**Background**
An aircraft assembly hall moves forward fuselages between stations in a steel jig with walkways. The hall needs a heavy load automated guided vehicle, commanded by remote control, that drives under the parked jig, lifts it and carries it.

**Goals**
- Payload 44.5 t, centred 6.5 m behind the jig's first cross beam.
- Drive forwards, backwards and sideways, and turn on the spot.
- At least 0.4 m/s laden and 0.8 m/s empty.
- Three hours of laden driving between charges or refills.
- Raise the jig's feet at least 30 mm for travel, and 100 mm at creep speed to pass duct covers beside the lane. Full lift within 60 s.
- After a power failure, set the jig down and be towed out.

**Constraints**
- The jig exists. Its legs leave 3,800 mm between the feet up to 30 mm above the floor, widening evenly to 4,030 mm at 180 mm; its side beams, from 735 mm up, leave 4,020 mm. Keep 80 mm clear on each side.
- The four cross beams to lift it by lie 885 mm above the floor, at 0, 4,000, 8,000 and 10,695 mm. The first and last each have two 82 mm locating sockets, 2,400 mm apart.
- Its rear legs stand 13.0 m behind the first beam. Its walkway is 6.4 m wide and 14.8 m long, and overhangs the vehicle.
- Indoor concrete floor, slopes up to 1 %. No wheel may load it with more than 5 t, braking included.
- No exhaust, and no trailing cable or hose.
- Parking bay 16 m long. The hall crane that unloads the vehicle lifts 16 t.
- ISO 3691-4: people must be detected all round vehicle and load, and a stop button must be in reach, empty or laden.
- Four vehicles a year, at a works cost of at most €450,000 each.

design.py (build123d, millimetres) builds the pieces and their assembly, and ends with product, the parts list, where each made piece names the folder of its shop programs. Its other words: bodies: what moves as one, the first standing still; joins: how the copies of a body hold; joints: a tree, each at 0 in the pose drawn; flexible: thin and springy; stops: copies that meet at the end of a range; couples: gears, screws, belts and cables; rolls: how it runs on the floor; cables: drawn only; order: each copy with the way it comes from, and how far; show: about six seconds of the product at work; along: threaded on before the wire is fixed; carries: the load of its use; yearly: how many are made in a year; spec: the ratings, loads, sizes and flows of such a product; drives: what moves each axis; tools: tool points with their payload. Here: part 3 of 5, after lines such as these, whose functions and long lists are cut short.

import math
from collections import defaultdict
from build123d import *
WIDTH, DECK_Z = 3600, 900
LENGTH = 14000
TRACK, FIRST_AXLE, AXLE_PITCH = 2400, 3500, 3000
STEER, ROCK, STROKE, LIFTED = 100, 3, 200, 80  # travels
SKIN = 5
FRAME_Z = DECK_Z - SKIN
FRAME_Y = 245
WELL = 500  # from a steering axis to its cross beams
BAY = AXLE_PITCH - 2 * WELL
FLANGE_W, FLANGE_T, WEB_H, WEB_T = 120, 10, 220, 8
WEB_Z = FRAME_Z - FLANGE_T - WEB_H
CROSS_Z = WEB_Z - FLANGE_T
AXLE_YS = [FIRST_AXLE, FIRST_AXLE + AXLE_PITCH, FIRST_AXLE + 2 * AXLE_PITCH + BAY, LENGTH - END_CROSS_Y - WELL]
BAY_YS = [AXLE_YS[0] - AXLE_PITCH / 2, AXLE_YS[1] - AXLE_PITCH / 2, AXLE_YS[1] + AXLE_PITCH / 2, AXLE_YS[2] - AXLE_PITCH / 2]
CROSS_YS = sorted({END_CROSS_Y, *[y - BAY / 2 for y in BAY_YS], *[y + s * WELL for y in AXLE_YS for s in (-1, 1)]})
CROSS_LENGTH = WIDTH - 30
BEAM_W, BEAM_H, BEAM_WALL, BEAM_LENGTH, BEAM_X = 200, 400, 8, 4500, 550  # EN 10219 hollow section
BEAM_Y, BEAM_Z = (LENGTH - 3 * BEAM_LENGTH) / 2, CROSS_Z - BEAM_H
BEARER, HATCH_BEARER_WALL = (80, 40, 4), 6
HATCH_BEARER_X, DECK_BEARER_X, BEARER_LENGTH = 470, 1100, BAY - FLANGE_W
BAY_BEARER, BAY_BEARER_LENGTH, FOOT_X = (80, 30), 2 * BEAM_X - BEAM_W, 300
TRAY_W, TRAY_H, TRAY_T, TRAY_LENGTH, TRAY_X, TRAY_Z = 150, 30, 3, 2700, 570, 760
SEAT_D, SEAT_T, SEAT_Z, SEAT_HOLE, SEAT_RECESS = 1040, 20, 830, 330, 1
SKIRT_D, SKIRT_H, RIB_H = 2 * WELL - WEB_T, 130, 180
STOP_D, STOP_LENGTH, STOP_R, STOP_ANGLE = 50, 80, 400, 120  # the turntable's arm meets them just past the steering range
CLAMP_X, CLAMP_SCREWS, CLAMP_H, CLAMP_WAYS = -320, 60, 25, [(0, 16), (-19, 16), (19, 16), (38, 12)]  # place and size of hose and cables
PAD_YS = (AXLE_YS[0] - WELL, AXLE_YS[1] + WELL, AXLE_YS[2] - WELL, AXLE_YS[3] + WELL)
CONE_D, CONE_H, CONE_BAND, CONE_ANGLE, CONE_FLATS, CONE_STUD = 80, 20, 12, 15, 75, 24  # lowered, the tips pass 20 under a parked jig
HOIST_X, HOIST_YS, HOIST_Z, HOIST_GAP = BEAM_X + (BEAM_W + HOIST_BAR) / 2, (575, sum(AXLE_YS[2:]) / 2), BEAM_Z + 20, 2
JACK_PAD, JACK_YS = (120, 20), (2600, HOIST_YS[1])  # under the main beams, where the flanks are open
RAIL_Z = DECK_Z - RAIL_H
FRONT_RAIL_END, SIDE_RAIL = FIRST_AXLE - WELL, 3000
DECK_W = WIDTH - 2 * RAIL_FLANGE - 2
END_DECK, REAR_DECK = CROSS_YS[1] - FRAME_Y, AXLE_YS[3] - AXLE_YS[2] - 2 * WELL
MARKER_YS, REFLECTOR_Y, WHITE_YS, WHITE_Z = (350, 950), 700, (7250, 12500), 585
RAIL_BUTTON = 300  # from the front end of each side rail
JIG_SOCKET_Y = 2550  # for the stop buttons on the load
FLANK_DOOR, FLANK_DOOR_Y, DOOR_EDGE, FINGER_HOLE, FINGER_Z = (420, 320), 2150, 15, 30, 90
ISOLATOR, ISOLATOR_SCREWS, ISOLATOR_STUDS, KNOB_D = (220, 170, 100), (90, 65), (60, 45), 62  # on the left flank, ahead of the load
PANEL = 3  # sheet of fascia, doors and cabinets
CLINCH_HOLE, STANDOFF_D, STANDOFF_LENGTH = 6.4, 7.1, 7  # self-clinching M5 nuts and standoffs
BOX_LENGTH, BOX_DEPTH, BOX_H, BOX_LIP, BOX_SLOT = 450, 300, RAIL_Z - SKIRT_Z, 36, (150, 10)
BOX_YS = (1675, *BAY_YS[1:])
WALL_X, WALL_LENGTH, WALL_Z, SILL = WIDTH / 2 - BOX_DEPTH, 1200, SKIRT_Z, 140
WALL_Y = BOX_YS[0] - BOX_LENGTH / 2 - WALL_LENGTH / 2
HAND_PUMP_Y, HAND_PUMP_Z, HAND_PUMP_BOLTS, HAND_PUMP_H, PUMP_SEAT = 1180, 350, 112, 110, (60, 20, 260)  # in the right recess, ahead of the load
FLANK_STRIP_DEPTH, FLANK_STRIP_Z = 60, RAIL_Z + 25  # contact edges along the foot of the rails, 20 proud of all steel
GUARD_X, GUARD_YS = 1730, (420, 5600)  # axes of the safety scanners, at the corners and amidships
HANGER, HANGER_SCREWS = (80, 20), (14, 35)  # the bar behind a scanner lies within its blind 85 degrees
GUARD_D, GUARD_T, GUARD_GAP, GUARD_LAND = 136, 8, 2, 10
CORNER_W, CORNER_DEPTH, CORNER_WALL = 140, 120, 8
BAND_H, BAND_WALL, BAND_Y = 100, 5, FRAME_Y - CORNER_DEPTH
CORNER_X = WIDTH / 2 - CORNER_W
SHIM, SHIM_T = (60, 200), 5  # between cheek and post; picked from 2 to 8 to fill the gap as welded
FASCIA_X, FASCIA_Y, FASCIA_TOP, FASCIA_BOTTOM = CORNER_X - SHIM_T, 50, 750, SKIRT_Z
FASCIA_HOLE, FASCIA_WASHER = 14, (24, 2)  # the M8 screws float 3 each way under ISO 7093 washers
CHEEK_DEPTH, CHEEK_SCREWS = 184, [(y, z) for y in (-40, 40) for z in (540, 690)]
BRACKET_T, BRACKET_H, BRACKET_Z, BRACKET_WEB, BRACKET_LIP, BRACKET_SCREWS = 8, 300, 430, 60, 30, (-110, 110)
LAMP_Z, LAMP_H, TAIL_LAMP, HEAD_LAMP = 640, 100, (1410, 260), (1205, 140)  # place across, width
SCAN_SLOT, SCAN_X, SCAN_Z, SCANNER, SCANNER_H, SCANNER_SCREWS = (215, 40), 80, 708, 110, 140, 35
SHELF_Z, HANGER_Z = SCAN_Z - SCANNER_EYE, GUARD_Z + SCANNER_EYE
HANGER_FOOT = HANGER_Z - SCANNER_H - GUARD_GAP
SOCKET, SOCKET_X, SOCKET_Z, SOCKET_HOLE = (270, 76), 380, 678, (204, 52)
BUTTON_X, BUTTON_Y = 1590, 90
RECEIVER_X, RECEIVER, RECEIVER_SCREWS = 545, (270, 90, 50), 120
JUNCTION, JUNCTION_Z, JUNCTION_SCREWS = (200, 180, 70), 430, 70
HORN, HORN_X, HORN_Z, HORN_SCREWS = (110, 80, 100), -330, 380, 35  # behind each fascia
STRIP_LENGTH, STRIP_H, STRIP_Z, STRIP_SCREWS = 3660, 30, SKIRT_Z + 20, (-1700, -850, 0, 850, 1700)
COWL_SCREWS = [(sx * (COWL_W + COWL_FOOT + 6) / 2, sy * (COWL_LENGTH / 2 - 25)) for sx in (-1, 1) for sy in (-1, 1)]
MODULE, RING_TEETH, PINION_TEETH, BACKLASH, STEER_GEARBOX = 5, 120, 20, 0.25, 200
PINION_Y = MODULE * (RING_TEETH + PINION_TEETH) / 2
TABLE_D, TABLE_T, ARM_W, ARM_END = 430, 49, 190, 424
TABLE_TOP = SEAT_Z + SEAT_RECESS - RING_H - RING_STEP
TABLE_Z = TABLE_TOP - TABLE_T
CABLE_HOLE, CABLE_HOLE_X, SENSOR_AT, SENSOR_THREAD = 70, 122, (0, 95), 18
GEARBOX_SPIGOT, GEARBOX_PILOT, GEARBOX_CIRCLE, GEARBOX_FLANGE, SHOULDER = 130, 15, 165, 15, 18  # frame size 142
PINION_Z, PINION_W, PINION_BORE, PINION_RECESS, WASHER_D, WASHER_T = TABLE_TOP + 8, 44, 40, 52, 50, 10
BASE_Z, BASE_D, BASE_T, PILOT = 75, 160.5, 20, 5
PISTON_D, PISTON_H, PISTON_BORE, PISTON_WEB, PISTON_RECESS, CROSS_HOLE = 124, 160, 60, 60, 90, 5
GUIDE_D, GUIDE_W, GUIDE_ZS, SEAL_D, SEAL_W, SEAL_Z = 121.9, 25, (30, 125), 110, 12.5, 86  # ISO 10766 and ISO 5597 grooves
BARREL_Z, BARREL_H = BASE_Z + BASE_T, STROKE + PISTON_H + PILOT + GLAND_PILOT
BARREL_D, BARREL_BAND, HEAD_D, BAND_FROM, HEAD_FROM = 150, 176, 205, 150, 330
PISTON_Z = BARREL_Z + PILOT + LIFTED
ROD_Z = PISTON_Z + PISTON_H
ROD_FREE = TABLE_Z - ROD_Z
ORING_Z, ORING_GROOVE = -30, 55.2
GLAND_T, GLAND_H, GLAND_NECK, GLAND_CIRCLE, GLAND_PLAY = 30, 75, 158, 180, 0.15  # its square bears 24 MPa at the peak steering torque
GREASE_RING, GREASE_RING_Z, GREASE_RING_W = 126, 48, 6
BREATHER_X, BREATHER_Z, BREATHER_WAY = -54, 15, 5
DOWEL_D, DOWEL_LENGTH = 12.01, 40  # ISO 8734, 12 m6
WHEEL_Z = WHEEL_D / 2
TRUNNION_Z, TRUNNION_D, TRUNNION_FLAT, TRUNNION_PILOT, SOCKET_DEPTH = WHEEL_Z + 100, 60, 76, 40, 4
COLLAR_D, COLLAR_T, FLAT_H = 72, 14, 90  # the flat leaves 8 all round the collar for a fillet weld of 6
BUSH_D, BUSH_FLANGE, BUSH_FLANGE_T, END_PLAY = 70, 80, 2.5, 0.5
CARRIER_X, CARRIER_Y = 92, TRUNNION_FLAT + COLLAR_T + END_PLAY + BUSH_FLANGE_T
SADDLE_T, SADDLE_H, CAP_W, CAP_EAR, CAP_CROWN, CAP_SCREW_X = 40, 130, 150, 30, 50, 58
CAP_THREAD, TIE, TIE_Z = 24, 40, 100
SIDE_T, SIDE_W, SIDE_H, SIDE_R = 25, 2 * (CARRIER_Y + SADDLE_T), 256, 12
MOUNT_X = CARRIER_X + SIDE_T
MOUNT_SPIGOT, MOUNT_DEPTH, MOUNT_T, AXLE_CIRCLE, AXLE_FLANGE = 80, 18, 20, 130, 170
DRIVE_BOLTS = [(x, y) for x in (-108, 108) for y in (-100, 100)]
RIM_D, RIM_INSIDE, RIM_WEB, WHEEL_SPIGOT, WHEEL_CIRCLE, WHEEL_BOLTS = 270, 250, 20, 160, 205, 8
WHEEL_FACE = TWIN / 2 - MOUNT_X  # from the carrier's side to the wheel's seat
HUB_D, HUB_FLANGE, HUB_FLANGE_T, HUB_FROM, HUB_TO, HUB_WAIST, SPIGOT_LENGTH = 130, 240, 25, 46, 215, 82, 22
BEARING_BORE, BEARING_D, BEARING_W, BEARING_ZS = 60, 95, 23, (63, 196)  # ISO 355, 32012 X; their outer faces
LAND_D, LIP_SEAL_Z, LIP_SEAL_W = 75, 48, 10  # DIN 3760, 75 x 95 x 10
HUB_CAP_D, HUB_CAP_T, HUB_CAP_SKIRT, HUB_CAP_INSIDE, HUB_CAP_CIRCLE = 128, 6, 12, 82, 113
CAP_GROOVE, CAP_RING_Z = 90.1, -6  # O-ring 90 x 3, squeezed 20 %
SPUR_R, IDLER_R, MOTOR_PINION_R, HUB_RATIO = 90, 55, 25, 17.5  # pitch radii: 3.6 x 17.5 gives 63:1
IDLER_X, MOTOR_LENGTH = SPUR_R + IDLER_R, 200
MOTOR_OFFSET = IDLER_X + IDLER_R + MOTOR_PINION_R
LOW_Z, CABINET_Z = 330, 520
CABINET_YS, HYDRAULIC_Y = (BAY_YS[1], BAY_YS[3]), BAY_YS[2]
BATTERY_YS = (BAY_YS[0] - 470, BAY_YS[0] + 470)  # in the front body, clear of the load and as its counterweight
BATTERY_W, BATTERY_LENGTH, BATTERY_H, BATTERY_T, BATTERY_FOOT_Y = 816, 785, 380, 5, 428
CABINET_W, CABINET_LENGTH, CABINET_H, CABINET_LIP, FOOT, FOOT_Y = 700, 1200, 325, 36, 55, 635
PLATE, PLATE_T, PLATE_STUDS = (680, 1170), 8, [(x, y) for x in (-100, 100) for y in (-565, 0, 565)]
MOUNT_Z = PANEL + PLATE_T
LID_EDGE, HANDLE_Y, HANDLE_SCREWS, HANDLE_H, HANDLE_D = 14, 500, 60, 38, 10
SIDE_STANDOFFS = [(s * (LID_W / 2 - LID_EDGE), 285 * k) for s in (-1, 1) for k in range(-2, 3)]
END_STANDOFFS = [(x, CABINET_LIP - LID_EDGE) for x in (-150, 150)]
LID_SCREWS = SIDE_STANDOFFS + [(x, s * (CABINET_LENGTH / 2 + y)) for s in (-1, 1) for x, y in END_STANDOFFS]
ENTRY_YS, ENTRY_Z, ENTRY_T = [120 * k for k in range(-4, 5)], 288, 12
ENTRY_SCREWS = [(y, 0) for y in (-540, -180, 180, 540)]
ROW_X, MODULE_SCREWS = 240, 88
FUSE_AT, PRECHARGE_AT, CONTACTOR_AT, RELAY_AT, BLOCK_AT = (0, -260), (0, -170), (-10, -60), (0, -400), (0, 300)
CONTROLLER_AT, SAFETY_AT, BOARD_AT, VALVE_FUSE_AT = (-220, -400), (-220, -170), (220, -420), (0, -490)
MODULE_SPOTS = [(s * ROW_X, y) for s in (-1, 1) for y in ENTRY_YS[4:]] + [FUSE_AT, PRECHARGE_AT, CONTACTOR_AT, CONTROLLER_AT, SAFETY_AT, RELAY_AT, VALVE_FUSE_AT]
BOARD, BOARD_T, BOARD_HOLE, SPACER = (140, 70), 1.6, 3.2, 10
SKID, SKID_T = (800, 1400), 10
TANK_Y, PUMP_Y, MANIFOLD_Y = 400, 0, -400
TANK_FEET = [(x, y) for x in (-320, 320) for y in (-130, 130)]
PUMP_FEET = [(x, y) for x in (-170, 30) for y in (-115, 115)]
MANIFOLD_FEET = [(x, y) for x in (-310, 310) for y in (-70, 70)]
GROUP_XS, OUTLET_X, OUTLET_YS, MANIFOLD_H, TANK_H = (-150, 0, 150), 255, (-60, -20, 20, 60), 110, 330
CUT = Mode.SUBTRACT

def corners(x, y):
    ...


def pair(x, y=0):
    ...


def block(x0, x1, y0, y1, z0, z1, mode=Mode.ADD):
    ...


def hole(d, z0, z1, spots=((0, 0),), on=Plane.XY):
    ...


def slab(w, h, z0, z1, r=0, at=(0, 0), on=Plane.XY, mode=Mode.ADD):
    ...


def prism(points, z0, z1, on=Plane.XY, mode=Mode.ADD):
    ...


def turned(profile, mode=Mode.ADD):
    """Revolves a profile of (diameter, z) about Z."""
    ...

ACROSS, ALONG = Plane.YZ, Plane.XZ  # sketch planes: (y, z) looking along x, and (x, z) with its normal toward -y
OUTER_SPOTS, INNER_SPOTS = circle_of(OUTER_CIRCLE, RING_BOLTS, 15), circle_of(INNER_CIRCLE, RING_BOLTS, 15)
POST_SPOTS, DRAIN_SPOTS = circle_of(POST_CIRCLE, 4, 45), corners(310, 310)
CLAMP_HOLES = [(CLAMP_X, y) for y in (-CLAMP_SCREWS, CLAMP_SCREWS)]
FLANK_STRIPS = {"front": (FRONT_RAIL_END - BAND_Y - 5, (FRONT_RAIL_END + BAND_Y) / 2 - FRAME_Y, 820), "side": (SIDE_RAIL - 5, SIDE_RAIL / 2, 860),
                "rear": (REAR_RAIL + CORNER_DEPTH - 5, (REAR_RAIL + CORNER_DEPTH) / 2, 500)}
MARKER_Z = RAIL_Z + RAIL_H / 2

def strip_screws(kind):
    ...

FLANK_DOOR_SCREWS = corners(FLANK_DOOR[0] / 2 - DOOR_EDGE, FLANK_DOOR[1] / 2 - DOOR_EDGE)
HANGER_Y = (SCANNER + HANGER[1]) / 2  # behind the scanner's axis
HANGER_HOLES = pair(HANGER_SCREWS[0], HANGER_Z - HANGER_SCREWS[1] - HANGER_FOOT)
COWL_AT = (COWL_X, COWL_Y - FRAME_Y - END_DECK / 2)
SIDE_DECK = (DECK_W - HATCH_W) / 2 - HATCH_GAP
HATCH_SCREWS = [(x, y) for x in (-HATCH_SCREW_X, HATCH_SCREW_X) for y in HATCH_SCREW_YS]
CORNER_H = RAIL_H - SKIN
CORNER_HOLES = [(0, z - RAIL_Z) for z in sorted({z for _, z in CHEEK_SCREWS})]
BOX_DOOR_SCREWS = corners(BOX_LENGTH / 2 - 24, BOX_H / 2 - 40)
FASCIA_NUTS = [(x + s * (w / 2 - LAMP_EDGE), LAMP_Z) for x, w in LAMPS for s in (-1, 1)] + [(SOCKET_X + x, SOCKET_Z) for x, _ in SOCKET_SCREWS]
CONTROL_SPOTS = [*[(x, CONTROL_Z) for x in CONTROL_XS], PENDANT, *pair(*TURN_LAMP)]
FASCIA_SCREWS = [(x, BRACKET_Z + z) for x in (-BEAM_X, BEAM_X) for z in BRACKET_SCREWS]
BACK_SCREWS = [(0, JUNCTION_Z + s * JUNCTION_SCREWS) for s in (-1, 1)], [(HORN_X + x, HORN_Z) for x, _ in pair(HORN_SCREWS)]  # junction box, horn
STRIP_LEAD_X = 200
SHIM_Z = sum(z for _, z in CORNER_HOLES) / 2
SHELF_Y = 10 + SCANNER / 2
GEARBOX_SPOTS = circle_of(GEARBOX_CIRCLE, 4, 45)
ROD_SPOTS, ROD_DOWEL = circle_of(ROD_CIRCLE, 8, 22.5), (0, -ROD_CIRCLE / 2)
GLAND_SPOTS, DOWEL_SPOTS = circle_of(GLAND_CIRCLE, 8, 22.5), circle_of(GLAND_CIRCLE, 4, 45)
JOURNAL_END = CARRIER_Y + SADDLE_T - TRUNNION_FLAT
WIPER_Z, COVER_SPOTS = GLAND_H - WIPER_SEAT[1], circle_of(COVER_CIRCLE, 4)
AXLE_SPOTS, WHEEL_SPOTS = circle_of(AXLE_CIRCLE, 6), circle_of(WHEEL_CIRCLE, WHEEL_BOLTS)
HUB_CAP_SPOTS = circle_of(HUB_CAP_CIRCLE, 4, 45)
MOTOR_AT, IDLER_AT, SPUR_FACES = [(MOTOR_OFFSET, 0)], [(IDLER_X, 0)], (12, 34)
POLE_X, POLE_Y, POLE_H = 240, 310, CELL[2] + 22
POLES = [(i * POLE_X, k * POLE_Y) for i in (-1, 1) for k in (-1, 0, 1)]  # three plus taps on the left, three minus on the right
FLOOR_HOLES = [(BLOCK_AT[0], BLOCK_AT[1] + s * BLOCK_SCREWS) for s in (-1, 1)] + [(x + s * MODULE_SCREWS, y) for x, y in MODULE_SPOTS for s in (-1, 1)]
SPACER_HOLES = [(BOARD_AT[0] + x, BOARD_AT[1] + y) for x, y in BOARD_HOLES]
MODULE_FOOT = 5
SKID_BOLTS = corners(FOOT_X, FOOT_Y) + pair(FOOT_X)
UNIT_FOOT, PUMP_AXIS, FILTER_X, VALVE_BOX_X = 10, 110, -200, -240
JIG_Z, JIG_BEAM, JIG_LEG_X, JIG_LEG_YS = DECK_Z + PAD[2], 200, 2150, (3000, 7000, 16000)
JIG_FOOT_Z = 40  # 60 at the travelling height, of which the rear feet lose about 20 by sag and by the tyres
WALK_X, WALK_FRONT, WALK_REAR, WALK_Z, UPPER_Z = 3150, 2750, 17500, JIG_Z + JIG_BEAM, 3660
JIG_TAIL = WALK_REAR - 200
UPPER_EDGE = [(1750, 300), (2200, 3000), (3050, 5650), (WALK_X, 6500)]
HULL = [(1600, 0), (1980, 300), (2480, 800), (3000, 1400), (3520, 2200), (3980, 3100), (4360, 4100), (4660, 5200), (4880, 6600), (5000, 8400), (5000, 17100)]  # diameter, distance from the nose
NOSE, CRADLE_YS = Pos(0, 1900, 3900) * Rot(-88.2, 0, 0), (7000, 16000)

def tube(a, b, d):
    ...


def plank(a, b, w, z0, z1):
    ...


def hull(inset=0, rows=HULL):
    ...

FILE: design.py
def make_jig_base():
    leg = [(250, JIG_FOOT_Z), (250, JIG_FOOT_Z + 30), (135, JIG_FOOT_Z + 180), (135, JIG_Z)]
    with BuildPart() as base:
        for y in (*PAD_YS, JIG_LEG_YS[-1]):
            block(-JIG_LEG_X, JIG_LEG_X, y - 130, y + 65, JIG_Z, WALK_Z)
        for x in (-JIG_LEG_X, JIG_LEG_X):
            block(x - 140, x + 140, JIG_LEG_YS[0] - 140, JIG_TAIL, JIG_Z - 150, WALK_Z)
            for y in JIG_LEG_YS:
                prism([(x + u, z) for u, z in leg] + [(x - u, z) for u, z in leg[::-1]], -y - 135, -y + 135, ALONG)
            add(tube((x, JIG_LEG_YS[1], 400), (x, JIG_LEG_YS[1] + 2500, JIG_Z - 50), 130))
        for y in CRADLE_YS:
            block(-1720, 1720, y - 100, y, WALK_Z, 2420)
            block(-1250, 1250, y - 100, y, WALK_Z + 150, 1550, CUT)
        add(hull(), mode=CUT)
        for y in (PAD_YS[0], PAD_YS[-1]):
            hole(CONE_D + 2, JIG_Z, JIG_Z + CONE_H + 5, pair(TRACK / 2, y))
            with Locations(*[(x, y, JIG_Z + 4.5) for x, _ in pair(TRACK / 2)]):  # the sockets' funnels
                Cone(CONE_D / 2 + 10, CONE_D / 2 + 1, 9, mode=CUT)
    return base.part


def railing(line, floor, top, pitch):
    bars = []
    for a, b in zip(line, line[1:]):
        count = max(round(math.dist(a, b) / pitch), 1)
        bars += [plank(a, b, 46, top - 46, top), plank(a, b, 30, (floor + top) / 2 - 80, (floor + top) / 2 - 50), plank(a, b, 20, floor + 20, floor + 130)]
        for k in range(count + 1):
            x, y = (u + (v - u) * k / count for u, v in zip(a, b))
            if k or a == line[0]:
                bars.append(Pos(x - 28, y - 28, floor - 60) * Solid.make_box(56, 56, top - floor + 50))
    return bars


STAIR_X, STAIR_FOOT, STAIR_HEAD = -2650, (3000, WALK_Z + 10), (1500, UPPER_Z - 40)


def make_jig_staging():
    lower = [(-WALK_X, WALK_REAR), (-WALK_X, WALK_FRONT), (WALK_X, WALK_FRONT), (WALK_X, WALK_REAR)]
    upper = [(-x, y) for x, y in UPPER_EDGE[::-1]] + UPPER_EDGE
    opening = [(2450, 6500), (2150, 5000), (1650, 3300), (950, 1750)]
    with BuildPart() as staging:
        for s in (-1, 1):
            block(s * (JIG_LEG_X - 100), s * WALK_X, WALK_FRONT, WALK_REAR, WALK_Z, WALK_Z + 30)
        add([plank(a, b, 90, JIG_Z + 5, WALK_Z - 5) for a, b in zip(lower, lower[1:])])
        add(railing(lower, WALK_Z, 1990, 1260))
        block(WALK_X - 200, WALK_X + 100, 4900, 5200, 1740, 2280)  # switch box
        prism(upper + opening + [(-x, y) for x, y in opening[::-1]], UPPER_Z + 20, UPPER_Z + 100)
        add([plank(a, b, 90, UPPER_Z - 30, UPPER_Z + 110) for a, b in zip(upper, upper[1:])])
        add(railing(upper, UPPER_Z + 110, 4680, 1250))
        for s in (-1, 1):
            top, knee = UPPER_Z + 50, (s * JIG_LEG_X, 3000, 2230)
            nose, head, rear = (s * 1680, 420, top), (s * JIG_LEG_X, 3000, top), (s * 2980, 5650, top)
            middle = lambda a, b, f: tuple(u + (v - u) * f for u, v in zip(a, b))
            posts = [((s * JIG_LEG_X, 3000, WALK_Z + 10), head, 140), ((*rear[:2], WALK_Z + 10), rear, 130), ((s * 3060, 6420, WALK_Z + 10), (s * 3060, 6420, top), 100)]
            braces = [(knee, nose, 112), (knee, rear, 106), (middle(knee, nose, 0.52), middle(knee, head, 0.93), 84), (middle(knee, rear, 0.45), middle(knee, head, 0.88), 80),
                      (middle(knee, nose, 0.58), (s * 150, 500, top), 76), ((s * 3060, 6420, 1400), middle(knee, rear, 0.95), 70)]
            add([tube(*bar) for bar in posts + braces])
        (y0, z0), (y1, z1) = STAIR_FOOT, STAIR_HEAD
        for x in (STAIR_X - 330, STAIR_X + 300):
            prism([(y0, z0), (y0 + 170, z0), (y1 + 170, z1), (y1, z1)], x, x + 30, ACROSS)
        for k in range(1, 12):
            y, z = y0 + (y1 - y0) * k / 12, z0 + (z1 - z0) * k / 12
            block(STAIR_X - 310, STAIR_X + 310, y - 10, y + 180, z - 20, z + 20)
    return staging.part


EDGE_X, EDGE_Z, STATION = WALK_X + 45, JIG_Z + JIG_BEAM / 2, (80, 80, 60)  # outer face and middle of the walkway's edge beam
STATION_YS = (3600, 8000, 12400, 16800)  # stop buttons along each side; one more stands on the tail of each side beam


def make_jig_stop():
    with BuildPart() as station:
        slab(*STATION[:2], 0, STATION[2], 8)
        turned([(d, STATION[2] + z) for d, z in ((0, 0), (30, 0), (30, 12), (22, 14), (22, 24), (40, 24), (40, 34), (0, 38))])
    return station.part


def make_jig_sign():
    with BuildPart() as sign:
        slab(1130, 540, 0, 4)
    return sign.part


def make_cradle_sign():
    with BuildPart() as sign:
        slab(620, 160, 0, 4)
    return sign.part


def make_number_plate():
    with BuildPart() as sign:
        slab(240, 230, 0, 4)
    return sign.part


HULL_WALL = 60
WINDOWS = [[(40, 4840), (760, 4840), (640, 5200), (40, 5230)], [(850, 4830), (1080, 4830), (930, 5230), (740, 5220)], [(1150, 4830), (1400, 4830), (1130, 5240), (1000, 5230)]]  # seen from ahead


DOORWAY, DOOR_OPEN = (1000, 2500, 4750, 5500, 4000, 5600), (520, 0, 330)


def make_fuselage():
    skin = hull() - hull(HULL_WALL)
    with BuildPart() as door:
        add(skin)
        block(*DOORWAY, Mode.INTERSECT)
    with BuildPart() as fuselage:
        add(skin)
        block(*DOORWAY, CUT)
        add([Pos(DOOR_OPEN) * door.part, tube((2020, 5560, 4600), (2560, 5400, 4600), 70)])  # the open door on its arm
        for s in (-1, 1):
            for window in WINDOWS:
                prism([(s * u, v) for u, v in window][::s], -4300, -2000, ALONG, CUT)
    return fuselage.part


def make_cockpit_lining():
    with BuildPart() as lining:
        add(hull(HULL_WALL, HULL[:7]))
        add(hull(HULL_WALL + 15, HULL[:7]), mode=CUT)
    return lining.part


def make_nose_bulkhead():
    d = HULL[0][0]
    with BuildPart() as bulkhead:
        turned([(0, 0), (d, 0), (d - 40, 70), (d - 170, 70), (d - 200, 15), (0, 40)])
    return bulkhead.part


# ================================================================ where each copy stands, what holds it and when it goes in
UP, DOWN, RIGHT, LEFT, AHEAD, BEHIND = (0, 0, 1), (0, 0, -1), (1, 0, 0), (-1, 0, 0), (0, -1, 0), (0, 1, 0)
TO_X, TO_Y, TO_FRONT, FLIP, HALF_TURN = Rot(0, 0, -90) * Rot(-90, 0, 0), Rot(-90, 0, 0), Rot(90, 0, 0), Rot(180, 0, 0), Rot(0, 0, 180)
ENDS = [Location(), Pos(0, LENGTH, 0) * HALF_TURN]
SIDES = {1: Location(), -1: HALF_TURN}
places, bodies = defaultdict(list), defaultdict(list, frame=[])
order, joins, joints, couples, stops, drives, wheels, cables = [], [], [], [], [], [], [], []


def point(place, *p):
    return [round(v, 3) for v in (place * Pos(*p)).position]


def heading(place, way=UP):
    return [round(a - b, 3) for a, b in zip(point(place, *way), point(place, 0, 0, 0))]


def put(piece, place, body="frame"):
    places[piece].append(place)
    bodies[body].append(f"{piece}-{len(places[piece])}")
    return bodies[body][-1]


def step(steps, names, way, travel):
    steps.append({"put": names, "from": list(way), "travel": travel})


def fit(steps, piece, place, way=None, travel=100, body="frame"):
    """Puts in one copy; it comes along its own z unless a way is given."""
    name = put(piece, place, body)
    step(steps, [name], way or heading(place), travel)
    return name


def fit_all(steps, piece, spots, way=None, travel=100, body="frame"):
    names = [put(piece, place, body) for place in spots]
    step(steps, names, way or heading(spots[0]), travel)
    return names


def screws(steps, piece, place, spots, z, body="frame", under=False):
    fit_all(steps, piece, [place * Pos(x, y, z) * (FLIP if under else Location()) for x, y in spots], travel=70, body=body)


def group(steps, name, inner, way, travel):
    steps.append({"group": name, "steps": inner})
    step(steps, ["@" + name], way, travel)


def join(how, name, *others):
    joins.extend([name, other, how] for other in others)


def clinch(steps, piece, sheet, spots, way=None):
    join("press", sheet, *fit_all(steps, piece, spots, way, 50))


# ---------------------------------------------------------------- the welded frame (MAG)
beams = {}
for s in (-1, 1):
    for k in range(3):
        beams[s, k] = fit(order, "Main beam", Pos(s * BEAM_X, BEAM_Y + k * BEAM_LENGTH, BEAM_Z + BEAM_H / 2) * TO_Y, UP, 500)
        if k:
            join("weld", beams[s, k], beams[s, k - 1])
beams_at = lambda y: [beams[s, int((y - BEAM_Y) // BEAM_LENGTH)] for s in (-1, 1)]

for end, k in zip(ENDS, (0, 2)):
    for s in (-1, 1):
        plate = fit(order, "Beam end plate", end * Pos(s * BEAM_X, BEAM_Y, BEAM_Z + BEAM_H / 2) * TO_FRONT)
        join("weld", plate, beams[-s if k else s, k])
        join("weld", fit(order, "Fascia bracket", end * Pos(s * BEAM_X, FASCIA_Y + PANEL, BRACKET_Z), heading(end, AHEAD)), plate)

BEARERS = [(y + s * FOOT_Y, z) for y, z in ((CABINET_YS[0], CABINET_Z), (HYDRAULIC_Y, LOW_Z), (CABINET_YS[1], CABINET_Z)) for s in (-1, 1)]
BEARERS += [(HYDRAULIC_Y, LOW_Z)] + [(y + s * BATTERY_FOOT_Y, LOW_Z) for y in BATTERY_YS for s in (-1, 1)]
for y, z in BEARERS:
    join("weld", fit(order, "Bay bearer", Pos(-BAY_BEARER_LENGTH / 2, y, z - BAY_BEARER[1] / 2) * TO_X, UP, 500), *beams_at(y))

webs, tops, bottoms = {}, {}, {}
for y in CROSS_YS:
    steps, x = [], -CROSS_LENGTH / 2
    bottoms[y] = fit(steps, "Cross flange", Pos(x, y, CROSS_Z + FLANGE_T / 2) * TO_X, UP)
    webs[y] = fit(steps, "Cross web", Pos(0, y + WEB_T / 2, WEB_Z) * TO_FRONT, UP)
    tops[y] = fit(steps, "Cross flange", Pos(x, y, FRAME_Z - FLANGE_T / 2) * TO_X, UP)
    group(order, f"cross beam {len(webs)}", steps, UP, 300)
    join("weld", webs[y], bottoms[y], tops[y])
    join("weld", bottoms[y], *beams_at(y))

BOGIES = {f"{k + 1}{side}": (s, y) for k, y in enumerate(AXLE_YS) for s, side in ((-1, "L"), (1, "R"))}
for n, (s, y) in BOGIES.items():
    steps, at = [], Pos(s * TRACK / 2, y, SEAT_Z) * SIDES[s]
    seat = fit(steps, "Bogie seat", at * Pos(0, 0, SEAT_T) * FLIP, UP)
    join("weld", seat, *fit_all(steps, "Hatch post", [at * Pos(u, v, SEAT_T) for u, v in POST_SPOTS]))
    join("weld", seat, *fit_all(steps, "Steering stop", [at * SIDES[s] * Rot(0, 0, a) * Pos(0, -STOP_R, -STOP_LENGTH) for a in (-STOP_ANGLE, STOP_ANGLE)], DOWN))
    join("weld", seat, fit(steps, "Well skirt", at * Pos(0, 0, -SKIRT_H), DOWN, 200), webs[y - WELL], webs[y + WELL])
    for side in SIDES.values():
        rib = fit(steps, "Well rib", at * side * Plane((SKIRT_D / 2, 0, SEAT_T - RIB_H / 2), BEHIND, RIGHT).location)
        join("weld", rib, seat, webs[y - WELL], webs[y + WELL])
    group(order, f"well {n}", steps, (s, 0, 0), 1200)

HOISTS = {(x, y): fit(order, "Lifting post", Pos(x, y, HOIST_Z), (x / HOIST_X, 0, 0), 200) for y in HOIST_YS for x, _ in pair(HOIST_X)}
for (x, y), post in HOISTS.items():
    join("weld", post, beams_at(y)[x > 0])
for y in JACK_YS:
    for pad, beam in zip(fit_all(order, "Jack pad", [Pos(x - BEAM_W / 2, y, BEAM_Z - JACK_PAD[1] / 2) * TO_X for x, _ in pair(BEAM_X)], DOWN), beams_at(y)):
        join("weld", pad, beam)

for k in (2, 1, 0, 3, 4):
    y = BEAM_Y + (k + 0.5) * TRAY_LENGTH
    for tray in fit_all(order, "Cable tray", [Pos(x, y, TRAY_Z) for x in (-TRAY_X, TRAY_X)], AHEAD if k < 3 else BEHIND, (min(k, 4 - k) + 1) * TRAY_LENGTH + 300):
        join("weld", tray, *[webs[c] for c in CROSS_YS if abs(c - y) < TRAY_LENGTH / 2])

for y in BAY_YS:
    for piece, x in (("Hatch bearer", HATCH_BEARER_X), ("Deck bearer", DECK_BEARER_X)):
        for bearer in fit_all(order, piece, [Pos(0, y) * side * Pos(x, -BEARER_LENGTH / 2, FRAME_Z - BEARER[1] / 2) * TO_Y for side in SIDES.values()], UP):
            join("weld", bearer, tops[y - BAY / 2], tops[y + BAY / 2])

RAIL_YS = [FRAME_Y, *[FRONT_RAIL_END + k * SIDE_RAIL for k in range(4)], LENGTH - FRAME_Y]
RAIL_KINDS, rails = ["front", "side", "side", "side", "rear"], {}
for s in (-1, 1):
    for k, kind in enumerate(RAIL_KINDS):
        piece = f"{'left ' * (s < 0)}{kind} rail".capitalize()
        rails[s, k] = fit(order, piece, Pos(s * WIDTH / 2, RAIL_YS[k], MARKER_Z) * Rot(0, 90 - 90 * s, 0) * TO_Y, (s, 0, 0), 150)
        join("weld", rails[s, k], *[webs[y] for y in CROSS_YS if RAIL_YS[k] < y < RAIL_YS[k + 1]], *([rails[s, k - 1]] if k else []))
rail_at = lambda s, y: rails[s, sum(y > start for start in RAIL_YS) - 1]

posts = {}
for e, end in enumerate(ENDS):
    for s, side in SIDES.items():
        at = end * Pos(s * (CORNER_X + CORNER_W / 2), BAND_Y + CORNER_DEPTH / 2, RAIL_Z) * side
        posts[e, s] = fit(order, "Corner post", at, heading(end, AHEAD), 300)
        join("weld", posts[e, s], rails[-s if e else s, 4 * e], fit(order, "Post cap", at * Pos(0, 0, CORNER_H)))
    join("weld", fit(order, "End band", end * Pos(-CORNER_X, BAND_Y + CORNER_DEPTH / 2, DECK_Z - BAND_H / 2) * Rot(0, 90, 0), UP, 200), posts[e, -1], posts[e, 1])

BOX_PLACES = [(s, y, Pos(0, y) * side * Pos(WIDTH / 2 - PANEL, 0, RAIL_Z - BOX_H / 2)) for y in BOX_YS for s, side in SIDES.items()]
for k, (s, y, at) in enumerate(BOX_PLACES):
    steps, x = [], (PANEL - BOX_DEPTH) / 2
    floor = fit(steps, "Box plate", at * Pos(x, 0, -BOX_H / 2))
    box = fit(steps, "Side box", at)
    roof = fit(steps, "Box plate", at * Pos(x, 0, BOX_H / 2 - PANEL))
    group(order, f"side box {k + 1}", steps, DOWN, 500)
    join("weld", box, floor, roof)
    join("weld", roof, rail_at(s, y))

WALLS = {s: Pos(0, WALL_Y) * side * Pos(WALL_X, 0, WALL_Z) for s, side in SIDES.items()}
walls = fit_all(order, "Body wall", list(WALLS.values()), DOWN, 600)
for wall in walls:
    join("weld", wall, bottoms[CROSS_YS[0]], bottoms[CROSS_YS[1]])
HAND_PUMP_AT = Plane((WALL_X + SKIN + PUMP_SEAT[1], HAND_PUMP_Y, HAND_PUMP_Z), BEHIND, RIGHT).location
join("weld", walls[0], fit(order, "Hand pump seat", HAND_PUMP_AT * Pos(-PUMP_SEAT[2] / 2, 0, -PUMP_SEAT[1] / 2) * TO_X, RIGHT, 400))

# The corner scanners look out diagonally, along an end and a flank; the pair amidships looks straight out, between the jig's first two legs
GUARDS = [end * Pos(s * GUARD_X, y) * Rot(0, 0, s * turn) for end, y, turn in ((ENDS[0], GUARD_YS[0], 45), (ENDS[0], GUARD_YS[1], 90), (ENDS[1], GUARD_YS[0], 45)) for s in (-1, 1)]
for k, at in enumerate(GUARDS):
    steps, s = [], round(at.position.X / GUARD_X)
    skid = fit(steps, "Scanner guard", at * Pos(0, 0, HANGER_FOOT - GUARD_T))
    hanger = fit(steps, "Scanner hanger", at * Pos(0, HANGER_Y, HANGER_FOOT))
    head = fit(steps, "Scanner guard", at * Pos(0, 0, RAIL_Z - GUARD_T))
    group(order, f"scanner cage {k + 1}", steps, (s, 0, 0), 300)
    join("weld", hanger, skid, head)
    join("weld", head, rail_at(s, at.position.Y))

END_DECK_AT = Pos(0, FRAME_Y + END_DECK / 2, FRAME_Z)
join("weld", fit(order, "End deck", END_DECK_AT), *[tops[y] for y in CROSS_YS[:2]], *[HOISTS[at] for at in pair(HOIST_X, HOIST_YS[0])])
join("weld", fit(order, "Rear deck", Pos(0, HOIST_YS[1], FRAME_Z)), *[tops[y] for y in CROSS_YS[-3:-1]], *[HOISTS[at] for at in pair(HOIST_X, HOIST_YS[1])])
join("weld", fit(order, "Deck strip", Pos(-DECK_W / 2, CROSS_YS[-1] + FLANGE_W / 4, FRAME_Z + SKIN / 2) * TO_X, UP), tops[CROSS_YS[-1]])
well_decks = {}
for y in AXLE_YS:
    well_decks[y] = fit(order, "Well deck", Pos(0, y, FRAME_Z))
    join("weld", well_decks[y], tops[y - WELL], tops[y + WELL])
for y in BAY_YS:
    for deck in fit_all(order, "Side deck", [Pos(s * (DECK_W - SIDE_DECK) / 2, y, FRAME_Z) for s in (-1, 1)]):
        join("weld", deck, tops[y - BAY / 2], tops[y + BAY / 2])
pads = []
for y in PAD_YS:
    for pad in fit_all(order, "Load pad", [Pos(x, y, DECK_Z) for x, _ in pair(TRACK / 2)]):
        join("weld", pad, well_decks[min(AXLE_YS, key=lambda axle: abs(axle - y))])
        pads.append(pad)


# ---------------------------------------------------------------- bogies; their screws are set with thread locker, which is not drawn
def joint(name, kind, on, moves, at, axis, **more):
    joints.append({"name": name, "type": kind, "on": on, "moves": moves, "at": at, "axis": list(axis), **more})


def lift_rod(n, at):
    """Rod with its torque flange and piston."""
    steps, gland, table, barrel = [], [], f"turntable {n}", f"barrel {n}"
    rod_at, piston_at, flange_at = at * Pos(0, 0, ROD_Z), at * Pos(0, 0, PISTON_Z), at * Pos(0, 0, BARREL_Z + BARREL_H)
    join("press", fit(steps, "Piston rod", rod_at, body=table), fit(steps, "Dowel", rod_at * Pos(*ROD_DOWEL, ROD_FREE - DOWEL_LENGTH / 2), body=table))
    flange = fit(gland, "Torque flange", flange_at, body=barrel)
    fit(gland, "Rod wiper", flange_at * Pos(0, 0, WIPER_Z), body=barrel)
    fit(gland, "Wiper cover", flange_at * Pos(0, 0, GLAND_H), body=barrel)
    screws(gland, "Wiper screw", flange_at, COVER_SPOTS, GLAND_H + PANEL, barrel)
    fit(gland, "Grease nipple", flange_at * Pos(GLAND_NECK / 2, 0, GREASE_RING_Z) * TO_X, body=barrel)
    fit(gland, "Breather", flange_at * HALF_TURN * Pos(HEAD_D / 2, 0, BREATHER_Z) * TO_X, body=barrel)
    group(steps, f"flange {n}", gland, DOWN, 350)
    steps.append({"put": [put("Rod seal", rod_at * Pos(0, 0, ORING_Z), table)], "in_place": "opened"})
    piston = fit(steps, "Piston", piston_at, DOWN, 200, table)
    fit(steps, "Locknut", rod_at * Pos(0, 0, -PISTON_WEB) * FLIP, travel=150, body=table)
    rings = [put("Guide band", piston_at * Pos(0, 0, z), table) for z in GUIDE_ZS] + [put("Piston seal", piston_at * Pos(0, 0, SEAL_Z), table)]
    steps.append({"put": rings, "in_place": "opened"})
    return steps, piston, flange


def steering_head(n, at):
    """Turntable with slewing ring and steering gearmotor."""
    steps, table, pinion, rotor = [], f"turntable {n}", f"pinion {n}", f"steering rotor {n}"
    plate, motor_at = at * Pos(0, 0, TABLE_Z), at * Pos(0, -PINION_Y, TABLE_Z)
    fit(steps, "Turntable", plate, body=table)
    fit(steps, "Stroke sensor", plate * Pos(*SENSOR_AT), body=table)
    fit_all(steps, "Cable bush", [plate * Pos(x, y, TABLE_T) for x, y in pair(CABLE_HOLE_X)], body=table)
    ring_at = at * Pos(0, 0, SEAT_Z + SEAT_RECESS)
    ring = put("Ring gear", ring_at)
    step(steps, [ring, put("Inner ring", ring_at, table)], UP, 100)
    screws(steps, "Turntable bolt", plate, INNER_SPOTS, 0, table, under=True)  # their play sets the backlash
    fixed = [put(piece, motor_at, table) for piece in ("Steering gearbox", "Steering motor", "Steering brake", "Steering encoder")]
    shaft, armature = put("Steering shaft", motor_at, pinion), put("Steering rotor", motor_at, rotor)
    step(steps, [*fixed, shaft, armature], DOWN, 150)
    screws(steps, "Gearbox screw", motor_at, GEARBOX_SPOTS, -GEARBOX_FLANGE, table, under=True)
    steps.append({"put": [put("Key", motor_at, pinion)], "path": [[20, 0, 0], [0, 0, 120]]})
    gear_at = at * Pos(0, -PINION_Y, PINION_Z)
    wheel = fit(steps, "Steering pinion", gear_at, travel=150, body=pinion)
    fit(steps, "End washer", gear_at * Pos(0, 0, PINION_W - WASHER_T), body=pinion)
    fit(steps, "Pinion screw", gear_at * Pos(0, 0, PINION_W), body=pinion)
    joint(f"steer {n}", "hinge", "frame", table, point(ring_at, 0, 0, -24), UP, range=[-STEER, STEER])
    joint(pinion, "hinge", table, pinion, point(motor_at, 0, 0, 0), UP)
    joint(rotor, "hinge", table, rotor, point(motor_at, 0, 0, -235), UP)
    couples.append({"follows": pinion, "drive": f"steer {n}", "ratio": RING_TEETH / PINION_TEETH, "between": [wheel, ring]})
    couples.append({"follows": rotor, "drive": pinion, "ratio": STEER_GEARBOX, "between": [armature, shaft], "unit": True})
    drives.append({"joint": f"steer {n}", "by": [fixed[1], armature], "rated": 3200, "peak": 4000, "speed": 15, "brake": True})
    return steps


def wheel_drive(steps, name, at, carrier):
    fixed = [put(piece, at, carrier) for piece in ("Wheel drive case", "Traction motor", "Traction brake", "Traction encoder")]
    train = [(name, put("Wheel drive hub", at, name))]
    for piece, stage, x, ratio in (("Wheel drive sun", "sun", 0, HUB_RATIO), ("Wheel drive idler", "idler", IDLER_X, -SPUR_R / IDLER_R), ("Traction rotor", "traction rotor", MOTOR_OFFSET, -IDLER_R / MOTOR_PINION_R)):
        body = name.replace("wheel", stage)
        train.append((body, put(piece, at, body)))
        joint(body, "hinge", carrier, body, point(at, x, 0, sum(SPUR_FACES) / 2), RIGHT)
        couples.append({"follows": body, "drive": train[-2][0], "ratio": ratio, "between": [train[-1][1], train[-2][1]], "unit": True})
    step(steps, fixed + [copy for _, copy in train], heading(at), 500)
    screws(steps, "Axle screw", at, DRIVE_BOLTS, MOUNT_T, carrier)
    drives.append({"joint": name, "by": [fixed[1], train[-1][1]], "rated": 555, "peak": 1100, "speed": 288, "brake": True})  # full torque to half this speed, the laden one


def idle_hub(steps, name, at, carrier):
    out, back, inner = heading(at), heading(at, DOWN), []
    fit(steps, "Stub axle", at, body=carrier)
    screws(steps, "Axle screw", at, AXLE_SPOTS, MOUNT_T, carrier)
    hub = fit(inner, "Idle hub", at, body=name)
    seats = [at * Pos(0, 0, BEARING_ZS[0]), at * Pos(0, 0, BEARING_ZS[1]) * FLIP]
    cups, cones = [put("Bearing cup", seat, name) for seat in seats], [put("Bearing cone", seat, carrier) for seat in seats]
    step(inner, [cups[0], cones[0]], back, 100)
    seal = fit(inner, "Lip seal", at * Pos(0, 0, LIP_SEAL_Z), back, body=name)
    group(steps, name.replace("wheel", "hub"), inner, out, 250)
    step(steps, [cups[1], cones[1]], out, 100)
    fit(steps, "Locknut", at * Pos(0, 0, BEARING_ZS[1]), body=carrier)
    join("press", hub, *cups, seal)
    cap, cap_at = [], at * Pos(0, 0, HUB_TO)
    fit(cap, "Hub cap", cap_at, body=name)
    cap.append({"put": [put("Cap seal", cap_at * Pos(0, 0, CAP_RING_Z), name)], "in_place": "opened"})
    group(steps, name.replace("wheel", "cap"), cap, out, 100)
    screws(steps, "Panel screw", cap_at, HUB_CAP_SPOTS, HUB_CAP_T, name)


def bogie(n, at, driven):
    steps, table, barrel, carrier = [], f"turntable {n}", f"barrel {n}", f"carrier {n}"
    pins = [at * side * Pos(0, TRUNNION_FLAT, TRUNNION_Z) * TO_Y for side in SIDES.values()]
    tube_name = fit(steps, "Barrel", at * Pos(0, 0, BARREL_Z), body=barrel)
    base = fit(steps, "Barrel base", at * Pos(0, 0, BASE_Z), DOWN, body=barrel)
    join("weld", tube_name, base, *[fit(steps, "Trunnion", pin, body=barrel) for pin in pins])
    join("press", tube_name, *fit_all(steps, "Dowel", [at * Pos(x, y, BARREL_Z + BARREL_H - DOWEL_LENGTH / 2) for x, y in DOWEL_SPOTS], body=barrel))
    rod, piston, flange = lift_rod(n, at)
    group(steps, f"rod {n}", rod, UP, 400)
    screws(steps, "Cap screw", at, GLAND_SPOTS, BARREL_Z + BARREL_H + GLAND_T, barrel)
    for pin in pins:
        fit(steps, "Trunnion bush", pin * Pos(0, 0, COLLAR_T + END_PLAY), body=carrier)
        fit(steps, "Grease nipple", pin * Pos(0, 0, JOURNAL_END), body=barrel)
    mounts = {side: at * SIDES[s] * Plane((MOUNT_X, 0, WHEEL_Z), BEHIND, RIGHT).location for s, side in ((-1, "a"), (1, "b"))}
    seats, frame = [at * side * Pos(0, -CARRIER_Y, TRUNNION_Z) * TO_FRONT for side in SIDES.values()], []
    first = fit(frame, "Carrier side", mounts["a"] * Pos(0, 0, -SIDE_T), body=carrier)
    saddles = fit_all(frame, "Carrier saddle", seats, RIGHT, body=carrier)
    ties = fit_all(frame, "Carrier tie", [at * Pos(-CARRIER_X, s * (CARRIER_Y + TIE / 2), TIE_Z) * TO_X for s in (-1, 1)], RIGHT, body=carrier)
    second = fit(frame, "Carrier side", mounts["b"] * Pos(0, 0, -SIDE_T), body=carrier)
    for side in (first, second):  # welded on a mandrel through both saddles
        join("weld", side, *saddles, *ties)
    group(steps, carrier, frame, DOWN, 400)
    for seat in seats:  # the caps slide in under the barrel's head; their screws nip the bushes
        steps.append({"put": [put("Trunnion cap", seat, carrier)], "path": [[0, 0, 45], heading(seat, (0, 0, 200))]})
    screws(steps, "Cap screw", at, corners(CAP_SCREW_X, CARRIER_Y + SADDLE_T / 2), TRUNNION_Z + CAP_EAR, carrier)
    group(steps, f"steering head {n}", steering_head(n, at), UP, 500)
    screws(steps, "Rod screw", at, ROD_SPOTS, TABLE_TOP, table)
    fit(steps, "Burst valve", at * Pos(0, 0, TABLE_TOP), body=table)
    joint(f"lift {n}", "slide", table, barrel, point(at, 0, 0, ROD_Z), DOWN, range=[-LIFTED, STROKE - LIFTED])
    joint(f"rock {n}", "hinge", barrel, carrier, point(at, 0, 0, TRUNNION_Z), BEHIND, range=[-ROCK, ROCK], holds_by="load", after={f"lift {n}": -LIFTED / 2})
    stops.extend([{"joint": f"lift {n}", "at": -LIFTED, "between": [piston, base]}, {"joint": f"lift {n}", "at": STROKE - LIFTED, "between": [piston, flange]},
                  {"joint": f"rock {n}", "at": -ROCK, "between": [base, first]}, {"joint": f"rock {n}", "at": ROCK, "between": [base, second]}])
    # 80 bar, relief at 100. The cylinder only pushes, and the deck's weight lowers it; its "brake" is the manifold's seat valve
    drives.append({"joint": f"lift {n}", "by": [tube_name, piston], "rated": 98000, "peak": 122000, "speed": 5, "brake": True})
    for side, mount in mounts.items():
        name, parts, centre = f"wheel {n}{side}", [], mount * Pos(0, 0, WHEEL_FACE)
        (wheel_drive if driven else idle_hub)(steps, name, mount, carrier)
        rim = fit(parts, "Wheel rim", centre, body=name)
        tyre = fit(parts, "Tyre", centre, travel=200, body=name)
        join("press", tyre, rim)
        group(steps, name, parts, heading(mount), 250)
        screws(steps, "Wheel bolt", centre, WHEEL_SPOTS, RIM_WEB, name)
        joint(name, "hinge", carrier, name, point(centre, 0, 0, 0), RIGHT)
        wheels.append([name, tyre])
    group(order, f"bogie {n}", steps, DOWN, 900)
    screws(order, "Ring bolt", at, OUTER_SPOTS, SEAT_Z + SEAT_T)


DRIVEN = ("1L", "1R", "4L", "4R")
for n, (s, y) in BOGIES.items():
    bogie(n, Pos(s * TRACK / 2, y), n in DRIVEN)
    seat_top = Pos(s * TRACK / 2, y, SEAT_Z + SEAT_T) * SIDES[s]
    fit(order, "Cable clamp", seat_top * Pos(CLAMP_X, 0))
    screws(order, "Panel screw", seat_top, CLAMP_HOLES, 5)

# ---------------------------------------------------------------- hydraulic unit
steps, skid = [], Pos(0, HYDRAULIC_Y, LOW_Z + SKID_T)
TANK_AT, PUMP_AT, MANIFOLD_AT = (skid * Pos(0, y) for y in (TANK_Y, PUMP_Y, MANIFOLD_Y))
fit(steps, "Hydraulic skid", skid * Pos(0, 0, -SKID_T))
for piece, at, feet in (("Manifold", MANIFOLD_AT, MANIFOLD_FEET), ("Pump unit", PUMP_AT, PUMP_FEET), ("Oil tank", TANK_AT, TANK_FEET)):
    fit(steps, piece, at, travel=400)
    screws(steps, "Foot bolt", at, feet, UNIT_FOOT)
fit(steps, "Return filter", TANK_AT * Pos(FILTER_X, 0, TANK_H))
fit_all(steps, "Accumulator", [MANIFOLD_AT * Pos(x, 0, MANIFOLD_H) for x in GROUP_XS], travel=300)
fit_all(steps, "Pressure transducer", [MANIFOLD_AT * Pos(x, -100, 55) * TO_FRONT for x in GROUP_XS], travel=250)
group(order, "hydraulic unit", steps, UP, 700)
screws(order, "Foot bolt", skid, SKID_BOLTS, 0)

# ---------------------------------------------------------------- batteries
for k, y in enumerate(BATTERY_YS):
    steps, at = [], Pos(0, y, LOW_Z)
    tray = fit(steps, "Battery tray", at)
    join("weld", tray, *[fit(steps, "Battery tray end", at * side * Pos(0, BATTERY_LENGTH / 2), heading(side, BEHIND)) for side in SIDES.values()])
    join("rests", fit(steps, "Battery", at * Pos(0, 0, BATTERY_T), travel=450), tray)
    group(order, f"battery {k + 1}", steps, UP, 700)
    screws(order, "Foot bolt", at, corners(FOOT_X, BATTERY_FOOT_Y), BATTERY_T)
TERMINALS = [Pos(x, at + y, LOW_Z + BATTERY_T + POLE_H) for at in BATTERY_YS for x, y in POLES]
for piece, spots in (("Charge fuse", TERMINALS[:1]), ("Pole fuse", TERMINALS[1:3]), ("Pole hood", TERMINALS[3:])):
    fit_all(order, piece, spots, travel=200)

# ---------------------------------------------------------------- cabinets
CABINETS = [Pos(0, y, CABINET_Z) for y in CABINET_YS]
for k, at in enumerate(CABINETS):
    steps, floor = [], at * Pos(0, 0, MOUNT_Z)
    shell = fit(steps, "Cabinet", at)
    clinch(steps, "Plate stud", shell, [at * Pos(*spot) for spot in PLATE_STUDS], DOWN)
    clinch(steps, "Lid standoff", shell, [at * Pos(x, y, CABINET_H - PANEL) for x, y in SIDE_STANDOFFS], DOWN)
    for side in SIDES.values():
        end_at = at * side * Pos(0, CABINET_LENGTH / 2)
        wall = fit(steps, "Cabinet end", end_at, heading(side, BEHIND))
        join("weld", shell, wall)
        clinch(steps, "Lid standoff", wall, [end_at * Pos(x, y, CABINET_H - PANEL) for x, y in END_STANDOFFS], DOWN)
    fit(steps, "Mounting plate", at * Pos(0, 0, PANEL), travel=400)
    fit_all(steps, "Plate nut", [floor * Pos(*spot) for spot in PLATE_STUDS])
    row = ["Steering drive"] * 2 + ["Traction drive"] * 2
    modules = ["Converter", *row, ("Pump drive", "Inclinometer")[k], *row, "Control fuse", "Precharge unit", "Main contactor", "Controller", "Safety controller"] + ["Valve relay", "Valve fuse"] * (k == 0)
    for piece, spot in zip(modules, MODULE_SPOTS):
        fit(steps, piece, floor * Pos(*spot) * SIDES[-1 if spot[0] == -ROW_X else 1], travel=400)
    fit(steps, "Distribution block", floor * Pos(*BLOCK_AT), travel=400)
    screws(steps, "Panel screw", floor, FLOOR_HOLES[:2 * (len(modules) + 1)], MODULE_FOOT)
    fit_all(steps, "Board spacer", [floor * Pos(*spot) for spot in SPACER_HOLES], travel=400)
    fit(steps, "Interface board", floor * Pos(*BOARD_AT, SPACER), travel=400)
    screws(steps, "Board screw", floor, SPACER_HOLES, SPACER + BOARD_T)
    for side in SIDES.values():
        strip = at * side * Plane((CABINET_W / 2, 0, ENTRY_Z), BEHIND, RIGHT).location
        fit(steps, "Entry strip", strip)
        screws(steps, "Panel screw", strip, ENTRY_SCREWS, -PANEL, under=True)
    group(order, f"cabinet {k + 1}", steps, UP, 500)
    screws(order, "Foot bolt", at, corners(FOOT_X, FOOT_Y), PANEL)
    fit(order, "Cabinet gasket", at * Pos(0, 0, CABINET_H))
    steps, lid = [], at * Pos(0, 0, CABINET_H - PANEL + STANDOFF_LENGTH)
    fit(steps, "Cabinet lid", lid)
    fit_all(steps, "Lid handle", [lid * Pos(0, y, PANEL) for y in (-HANDLE_Y, HANDLE_Y)])
    screws(steps, "Panel screw", lid, corners(HANDLE_SCREWS, HANDLE_Y), 0, under=True)
    group(order, f"lid {k + 1}", steps, UP, 100)
    screws(order, "Door screw", lid, LID_SCREWS, PANEL)

# ---------------------------------------------------------------- safety scanners
for at in GUARDS:
    fit(order, "Flank scanner", at * Pos(0, 0, HANGER_Z) * FLIP, heading(at, AHEAD), 200)
    heads = [put("Scanner screw", at * Pos(0, HANGER_Y, HANGER_FOOT) * TO_FRONT * Pos(x, z, -HANGER[1] / 2) * FLIP) for x, z in HANGER_HOLES]
    inboard = 150 if at.position.Y < LENGTH / 2 else -150  # from the flank, round the hanger
    order.append({"put": heads, "path": [[50 * v for v in heading(at, BEHIND)], [0, inboard, 0], [math.copysign(400, at.position.X), 0, 0]]})

# ---------------------------------------------------------------- hand pump
fit(order, "Hand pump", HAND_PUMP_AT, travel=400)
screws(order, "Foot bolt", HAND_PUMP_AT, pair(HAND_PUMP_BOLTS), UNIT_FOOT)

# ---------------------------------------------------------------- fascias, at both ends
for e, end in enumerate(ENDS):
    steps, at, face = [], end * Pos(0, FASCIA_Y), end * Pos(0, FASCIA_Y) * TO_FRONT
    back, ahead, shelf_at = heading(end, BEHIND), heading(end, AHEAD), at * Pos(SCAN_X, PANEL, SHELF_Z)
    fascia = fit(steps, "Fascia", at)
    cheeks = fit_all(steps, "Fascia cheek", [at * Pos(0, PANEL + CHEEK_DEPTH / 2) * side * Pos(FASCIA_X, 0) for side in SIDES.values()], back, 300)
    join("weld", fascia, *cheeks, fit(steps, "Scanner shelf", shelf_at, back, 300))
    clinch(steps, "Clinch nut", fascia, [face * Pos(x, z, -PANEL) * FLIP for x, z in FASCIA_NUTS])
    fit(steps, "End scanner", shelf_at * Pos(0, SHELF_Y), back, 300)
    screws(steps, "Panel screw", shelf_at, pair(SCANNER_SCREWS, SHELF_Y), -PANEL, under=True)
    fit(steps, "Junction box", face * Pos(0, JUNCTION_Z, -PANEL) * FLIP, travel=300)
    fit(steps, "Horn", face * Pos(HORN_X, HORN_Z, -PANEL) * Rot(0, 180, 0), travel=300)
    screws(steps, "Panel screw", face, BACK_SCREWS[0] + BACK_SCREWS[1], 0)
    fit(steps, "Bumper strip", face * Pos(0, STRIP_Z))
    screws(steps, "Panel screw", face, [(x, STRIP_Z) for x in STRIP_SCREWS], -PANEL, under=True)
    fit(steps, "Cable gland", face * Pos(STRIP_LEAD_X, STRIP_Z, -PANEL) * FLIP)
    for piece, (x, _) in (("Tail lamp", TAIL_LAMP), ("Head lamp", HEAD_LAMP)):
        fit_all(steps, piece, [face * Pos(*spot) for spot in pair(x, LAMP_Z)])
    fit(steps, ("Charging socket", "Socket blank")[e], face * Pos(SOCKET_X, SOCKET_Z))
    screws(steps, "Panel screw", face, FASCIA_NUTS, 5)
    controls = [(piece, face * Pos(*spot)) for piece, spot in zip(("Key switch", "Signal lamp", "Start button", "Pendant socket", "Signal lamp", "Signal lamp"), CONTROL_SPOTS)]
    for piece, spot in controls + [("Stop button", end * Pos(x, y, FASCIA_TOP)) for x, y in pair(BUTTON_X, BUTTON_Y)]:
        fit(steps, piece, spot)
        fit(steps, "Panel nut", spot * Pos(0, 0, -PANEL) * FLIP)
    group(order, f"fascia {e + 1}", steps, ahead, 300)
    fastenings = [[face * Pos(*spot) for spot in FASCIA_SCREWS]]
    for s in (-1, 1):
        post_face = end * Pos(s * CORNER_X, BAND_Y + CORNER_DEPTH / 2, RAIL_Z + SHIM_Z) * Rot(0, 0, -90 * s) * TO_FRONT
        fit(order, "Fascia shim", post_face, ahead, 200)
        fastenings.append([post_face * Pos(0, z - SHIM_Z, SHIM_T + PANEL) for _, z in CORNER_HOLES])
    for spots in fastenings:
        fit_all(order, "Fascia washer", spots, travel=70)
        fit_all(order, "Fascia screw", [spot * Pos(0, 0, FASCIA_WASHER[1]) for spot in spots], travel=70)
    for s in (-1, 1):
        x = s * (CORNER_X + CORNER_W / 2)
        join("glue", fit(order, "Red reflector", end * Pos(x, BAND_Y, LAMP_Z) * TO_FRONT, travel=200), posts[e, s])
        join("glue", fit(order, "Amber reflector", end * Pos(s * WIDTH / 2, BAND_Y + CORNER_DEPTH / 2, 800) * Rot(0, 0, 90 * s) * TO_FRONT), posts[e, s])
    band = end * Pos(RECEIVER_X, BAND_Y, DECK_Z - BAND_H / 2) * TO_FRONT
    fit(order, "Radio receiver", band, travel=200)
    screws(order, "Panel screw", band, pair(RECEIVER_SCREWS), 5)
cowl = END_DECK_AT * Pos(*COWL_AT, SKIN)
fit(order, "Vent cowl", cowl)
screws(order, "Door screw", cowl, COWL_SCREWS, PANEL)

# ---------------------------------------------------------------- flanks and hatches
RAIL_BUTTON_YS = [y + RAIL_BUTTON for y in RAIL_YS[1:4]]
STRIP_YS = [y + FLANK_STRIPS[kind][1] for y, kind in zip(RAIL_YS, RAIL_KINDS)]

for s in (-1, 1):
    flank = lambda y, z=MARKER_Z: Pos(s * WIDTH / 2, y, z) * Rot(0, 0, 90 * s) * TO_FRONT
    for piece, ys in (("Marker lamp", MARKER_YS), ("Jig socket", [JIG_SOCKET_Y]), ("Stop button", RAIL_BUTTON_YS)):
        fit_all(order, piece, [flank(y) for y in ys])
    nut = lambda y: put("Panel nut", flank(y) * Pos(0, 0, -SKIN) * FLIP)
    for y, way in zip(MARKER_YS, (1, -1)):  # up between the cross members, and in between their flanges
        order.append({"put": [nut(y)], "path": [[-120 * s, 0, 0], [0, 200 * way, 0], [0, 0, -700]]})
    order.append({"put": [nut(y) for y in (JIG_SOCKET_Y, *RAIL_BUTTON_YS)], "path": [[-50 * s, 0, 0], [0, 0, -120], [-100 * s, 0, 0], [0, 0, -500]]})
    join("glue", fit(order, "Flank reflector", flank(REFLECTOR_Y)), rails[s, 0])
    for y in WHITE_YS:
        join("glue", fit(order, "White reflector", flank(y, WHITE_Z)), rail_at(s, y))
    door = flank(FLANK_DOOR_Y)
    if s > 0:
        fit(order, "Flank door", door)
    else:
        steps = []
        fit(steps, "Isolator panel", door)
        fit(steps, "Isolator", door, heading(door, DOWN))
        screws(steps, "Panel screw", door, corners(*ISOLATOR_SCREWS), PANEL)
        group(order, "isolator", steps, heading(door), 200)
    screws(order, "Door screw", door, FLANK_DOOR_SCREWS, PANEL)
    for y, kind in zip(STRIP_YS, RAIL_KINDS):
        strip = flank(y, FLANK_STRIP_Z)
        fit(order, {"front": "Front flank strip", "side": "Flank strip", "rear": "Rear flank strip"}[kind], strip)
        heads = [put("Panel screw", strip * Pos(x, 0, -SKIN) * FLIP) for x in strip_screws(kind)]
        past_boxes = {"front": [[0, 250, 0]], "side": [[0, 320, 0]], "rear": []}[kind]  # up from below, and in over the rail's flange
        order.append({"put": heads, "path": [[-120 * s, 0, 0], *past_boxes, [0, 0, -600]]})
for s, y, at in BOX_PLACES:
    door = at * Rot(0, 0, 90) * TO_FRONT
    fit(order, "Box door", door)
    screws(order, "Door screw", door, BOX_DOOR_SCREWS, PANEL)
for piece, spots, holes in (("Well hatch", [(s * TRACK / 2, y) for s, y in BOGIES.values()], POST_SPOTS), ("Cabinet hatch", [(0, y) for y in CABINET_YS], HATCH_SCREWS),
                            ("Vented hatch", [(0, BAY_YS[0]), (0, HYDRAULIC_Y)], HATCH_SCREWS)):
    fit_all(order, piece, [Pos(x, y, FRAME_Z) for x, y in spots])
    screws(order, "Hatch screw", Location(), [(x + u, y + v) for x, y in spots for u, v in holes], DECK_Z)
fit_all(order, "Thread plug", [Pos(x, y, DECK_Z) for x, y in HOISTS])
fit_all(order, "Locating cone", [Pos(x, y, JIG_Z) for y in (PAD_YS[0], PAD_YS[-1]) for x, _ in pair(TRACK / 2)])

jig = fit(order, "Jig base", Location(), travel=1200)
join("rests", jig, *pads)
join("weld", jig, fit(order, "Cradle sign", Pos(-100, CRADLE_YS[0] - 100, 1230) * TO_FRONT))
fuselage = fit(order, "Fuselage", Location(), travel=1500)
join("rests", fuselage, jig)
fit(order, "Cockpit lining", Location(), heading(NOSE), 18000)
fit(order, "Nose bulkhead", NOSE * FLIP, travel=2000)
staging = put("Jig staging", Location())
order.append({"put": [staging], "path": [[0, 0, 40], [0, -20000, 0]]})
join("rests", staging, jig)
join("weld", staging, fit(order, "Jig sign", Pos(-2610, WALK_FRONT - 45, 1250) * TO_FRONT), fit(order, "Number plate", Pos(2730, WALK_FRONT - 45, 1100) * TO_FRONT))
STATIONS = {s: [Pos(s * EDGE_X, y, EDGE_Z) * Rot(0, 0, 90 * s) * TO_FRONT for y in STATION_YS] for s in (-1, 1)}
for s, stations in STATIONS.items():
    join("magnet", staging, *fit_all(order, "Jig stop", stations))
    join("magnet", jig, fit(order, "Jig stop", Pos(s * JIG_LEG_X, JIG_TAIL, EDGE_Z) * HALF_TURN * TO_FRONT, travel=400))


# ================================================================ cables and hoses
POWER, PLUS, MINUS, SIGNAL, HOSE = "orange rubber", "red rubber", "black rubber", "grey rubber", "black rubber"
BEND = 3.5  # radius, in diameters
MAIN, CHARGE = 22, 13  # diameters: one core of 120 mm2 or two of 25; one core of 35
RUN_Z, OVER_SEAT_Z, TRAY_ROOM = CABINET_Z + ENTRY_Z, SEAT_Z + SEAT_T + CLAMP_H, TRAY_W - 4 * TRAY_T
taken = defaultdict(list)
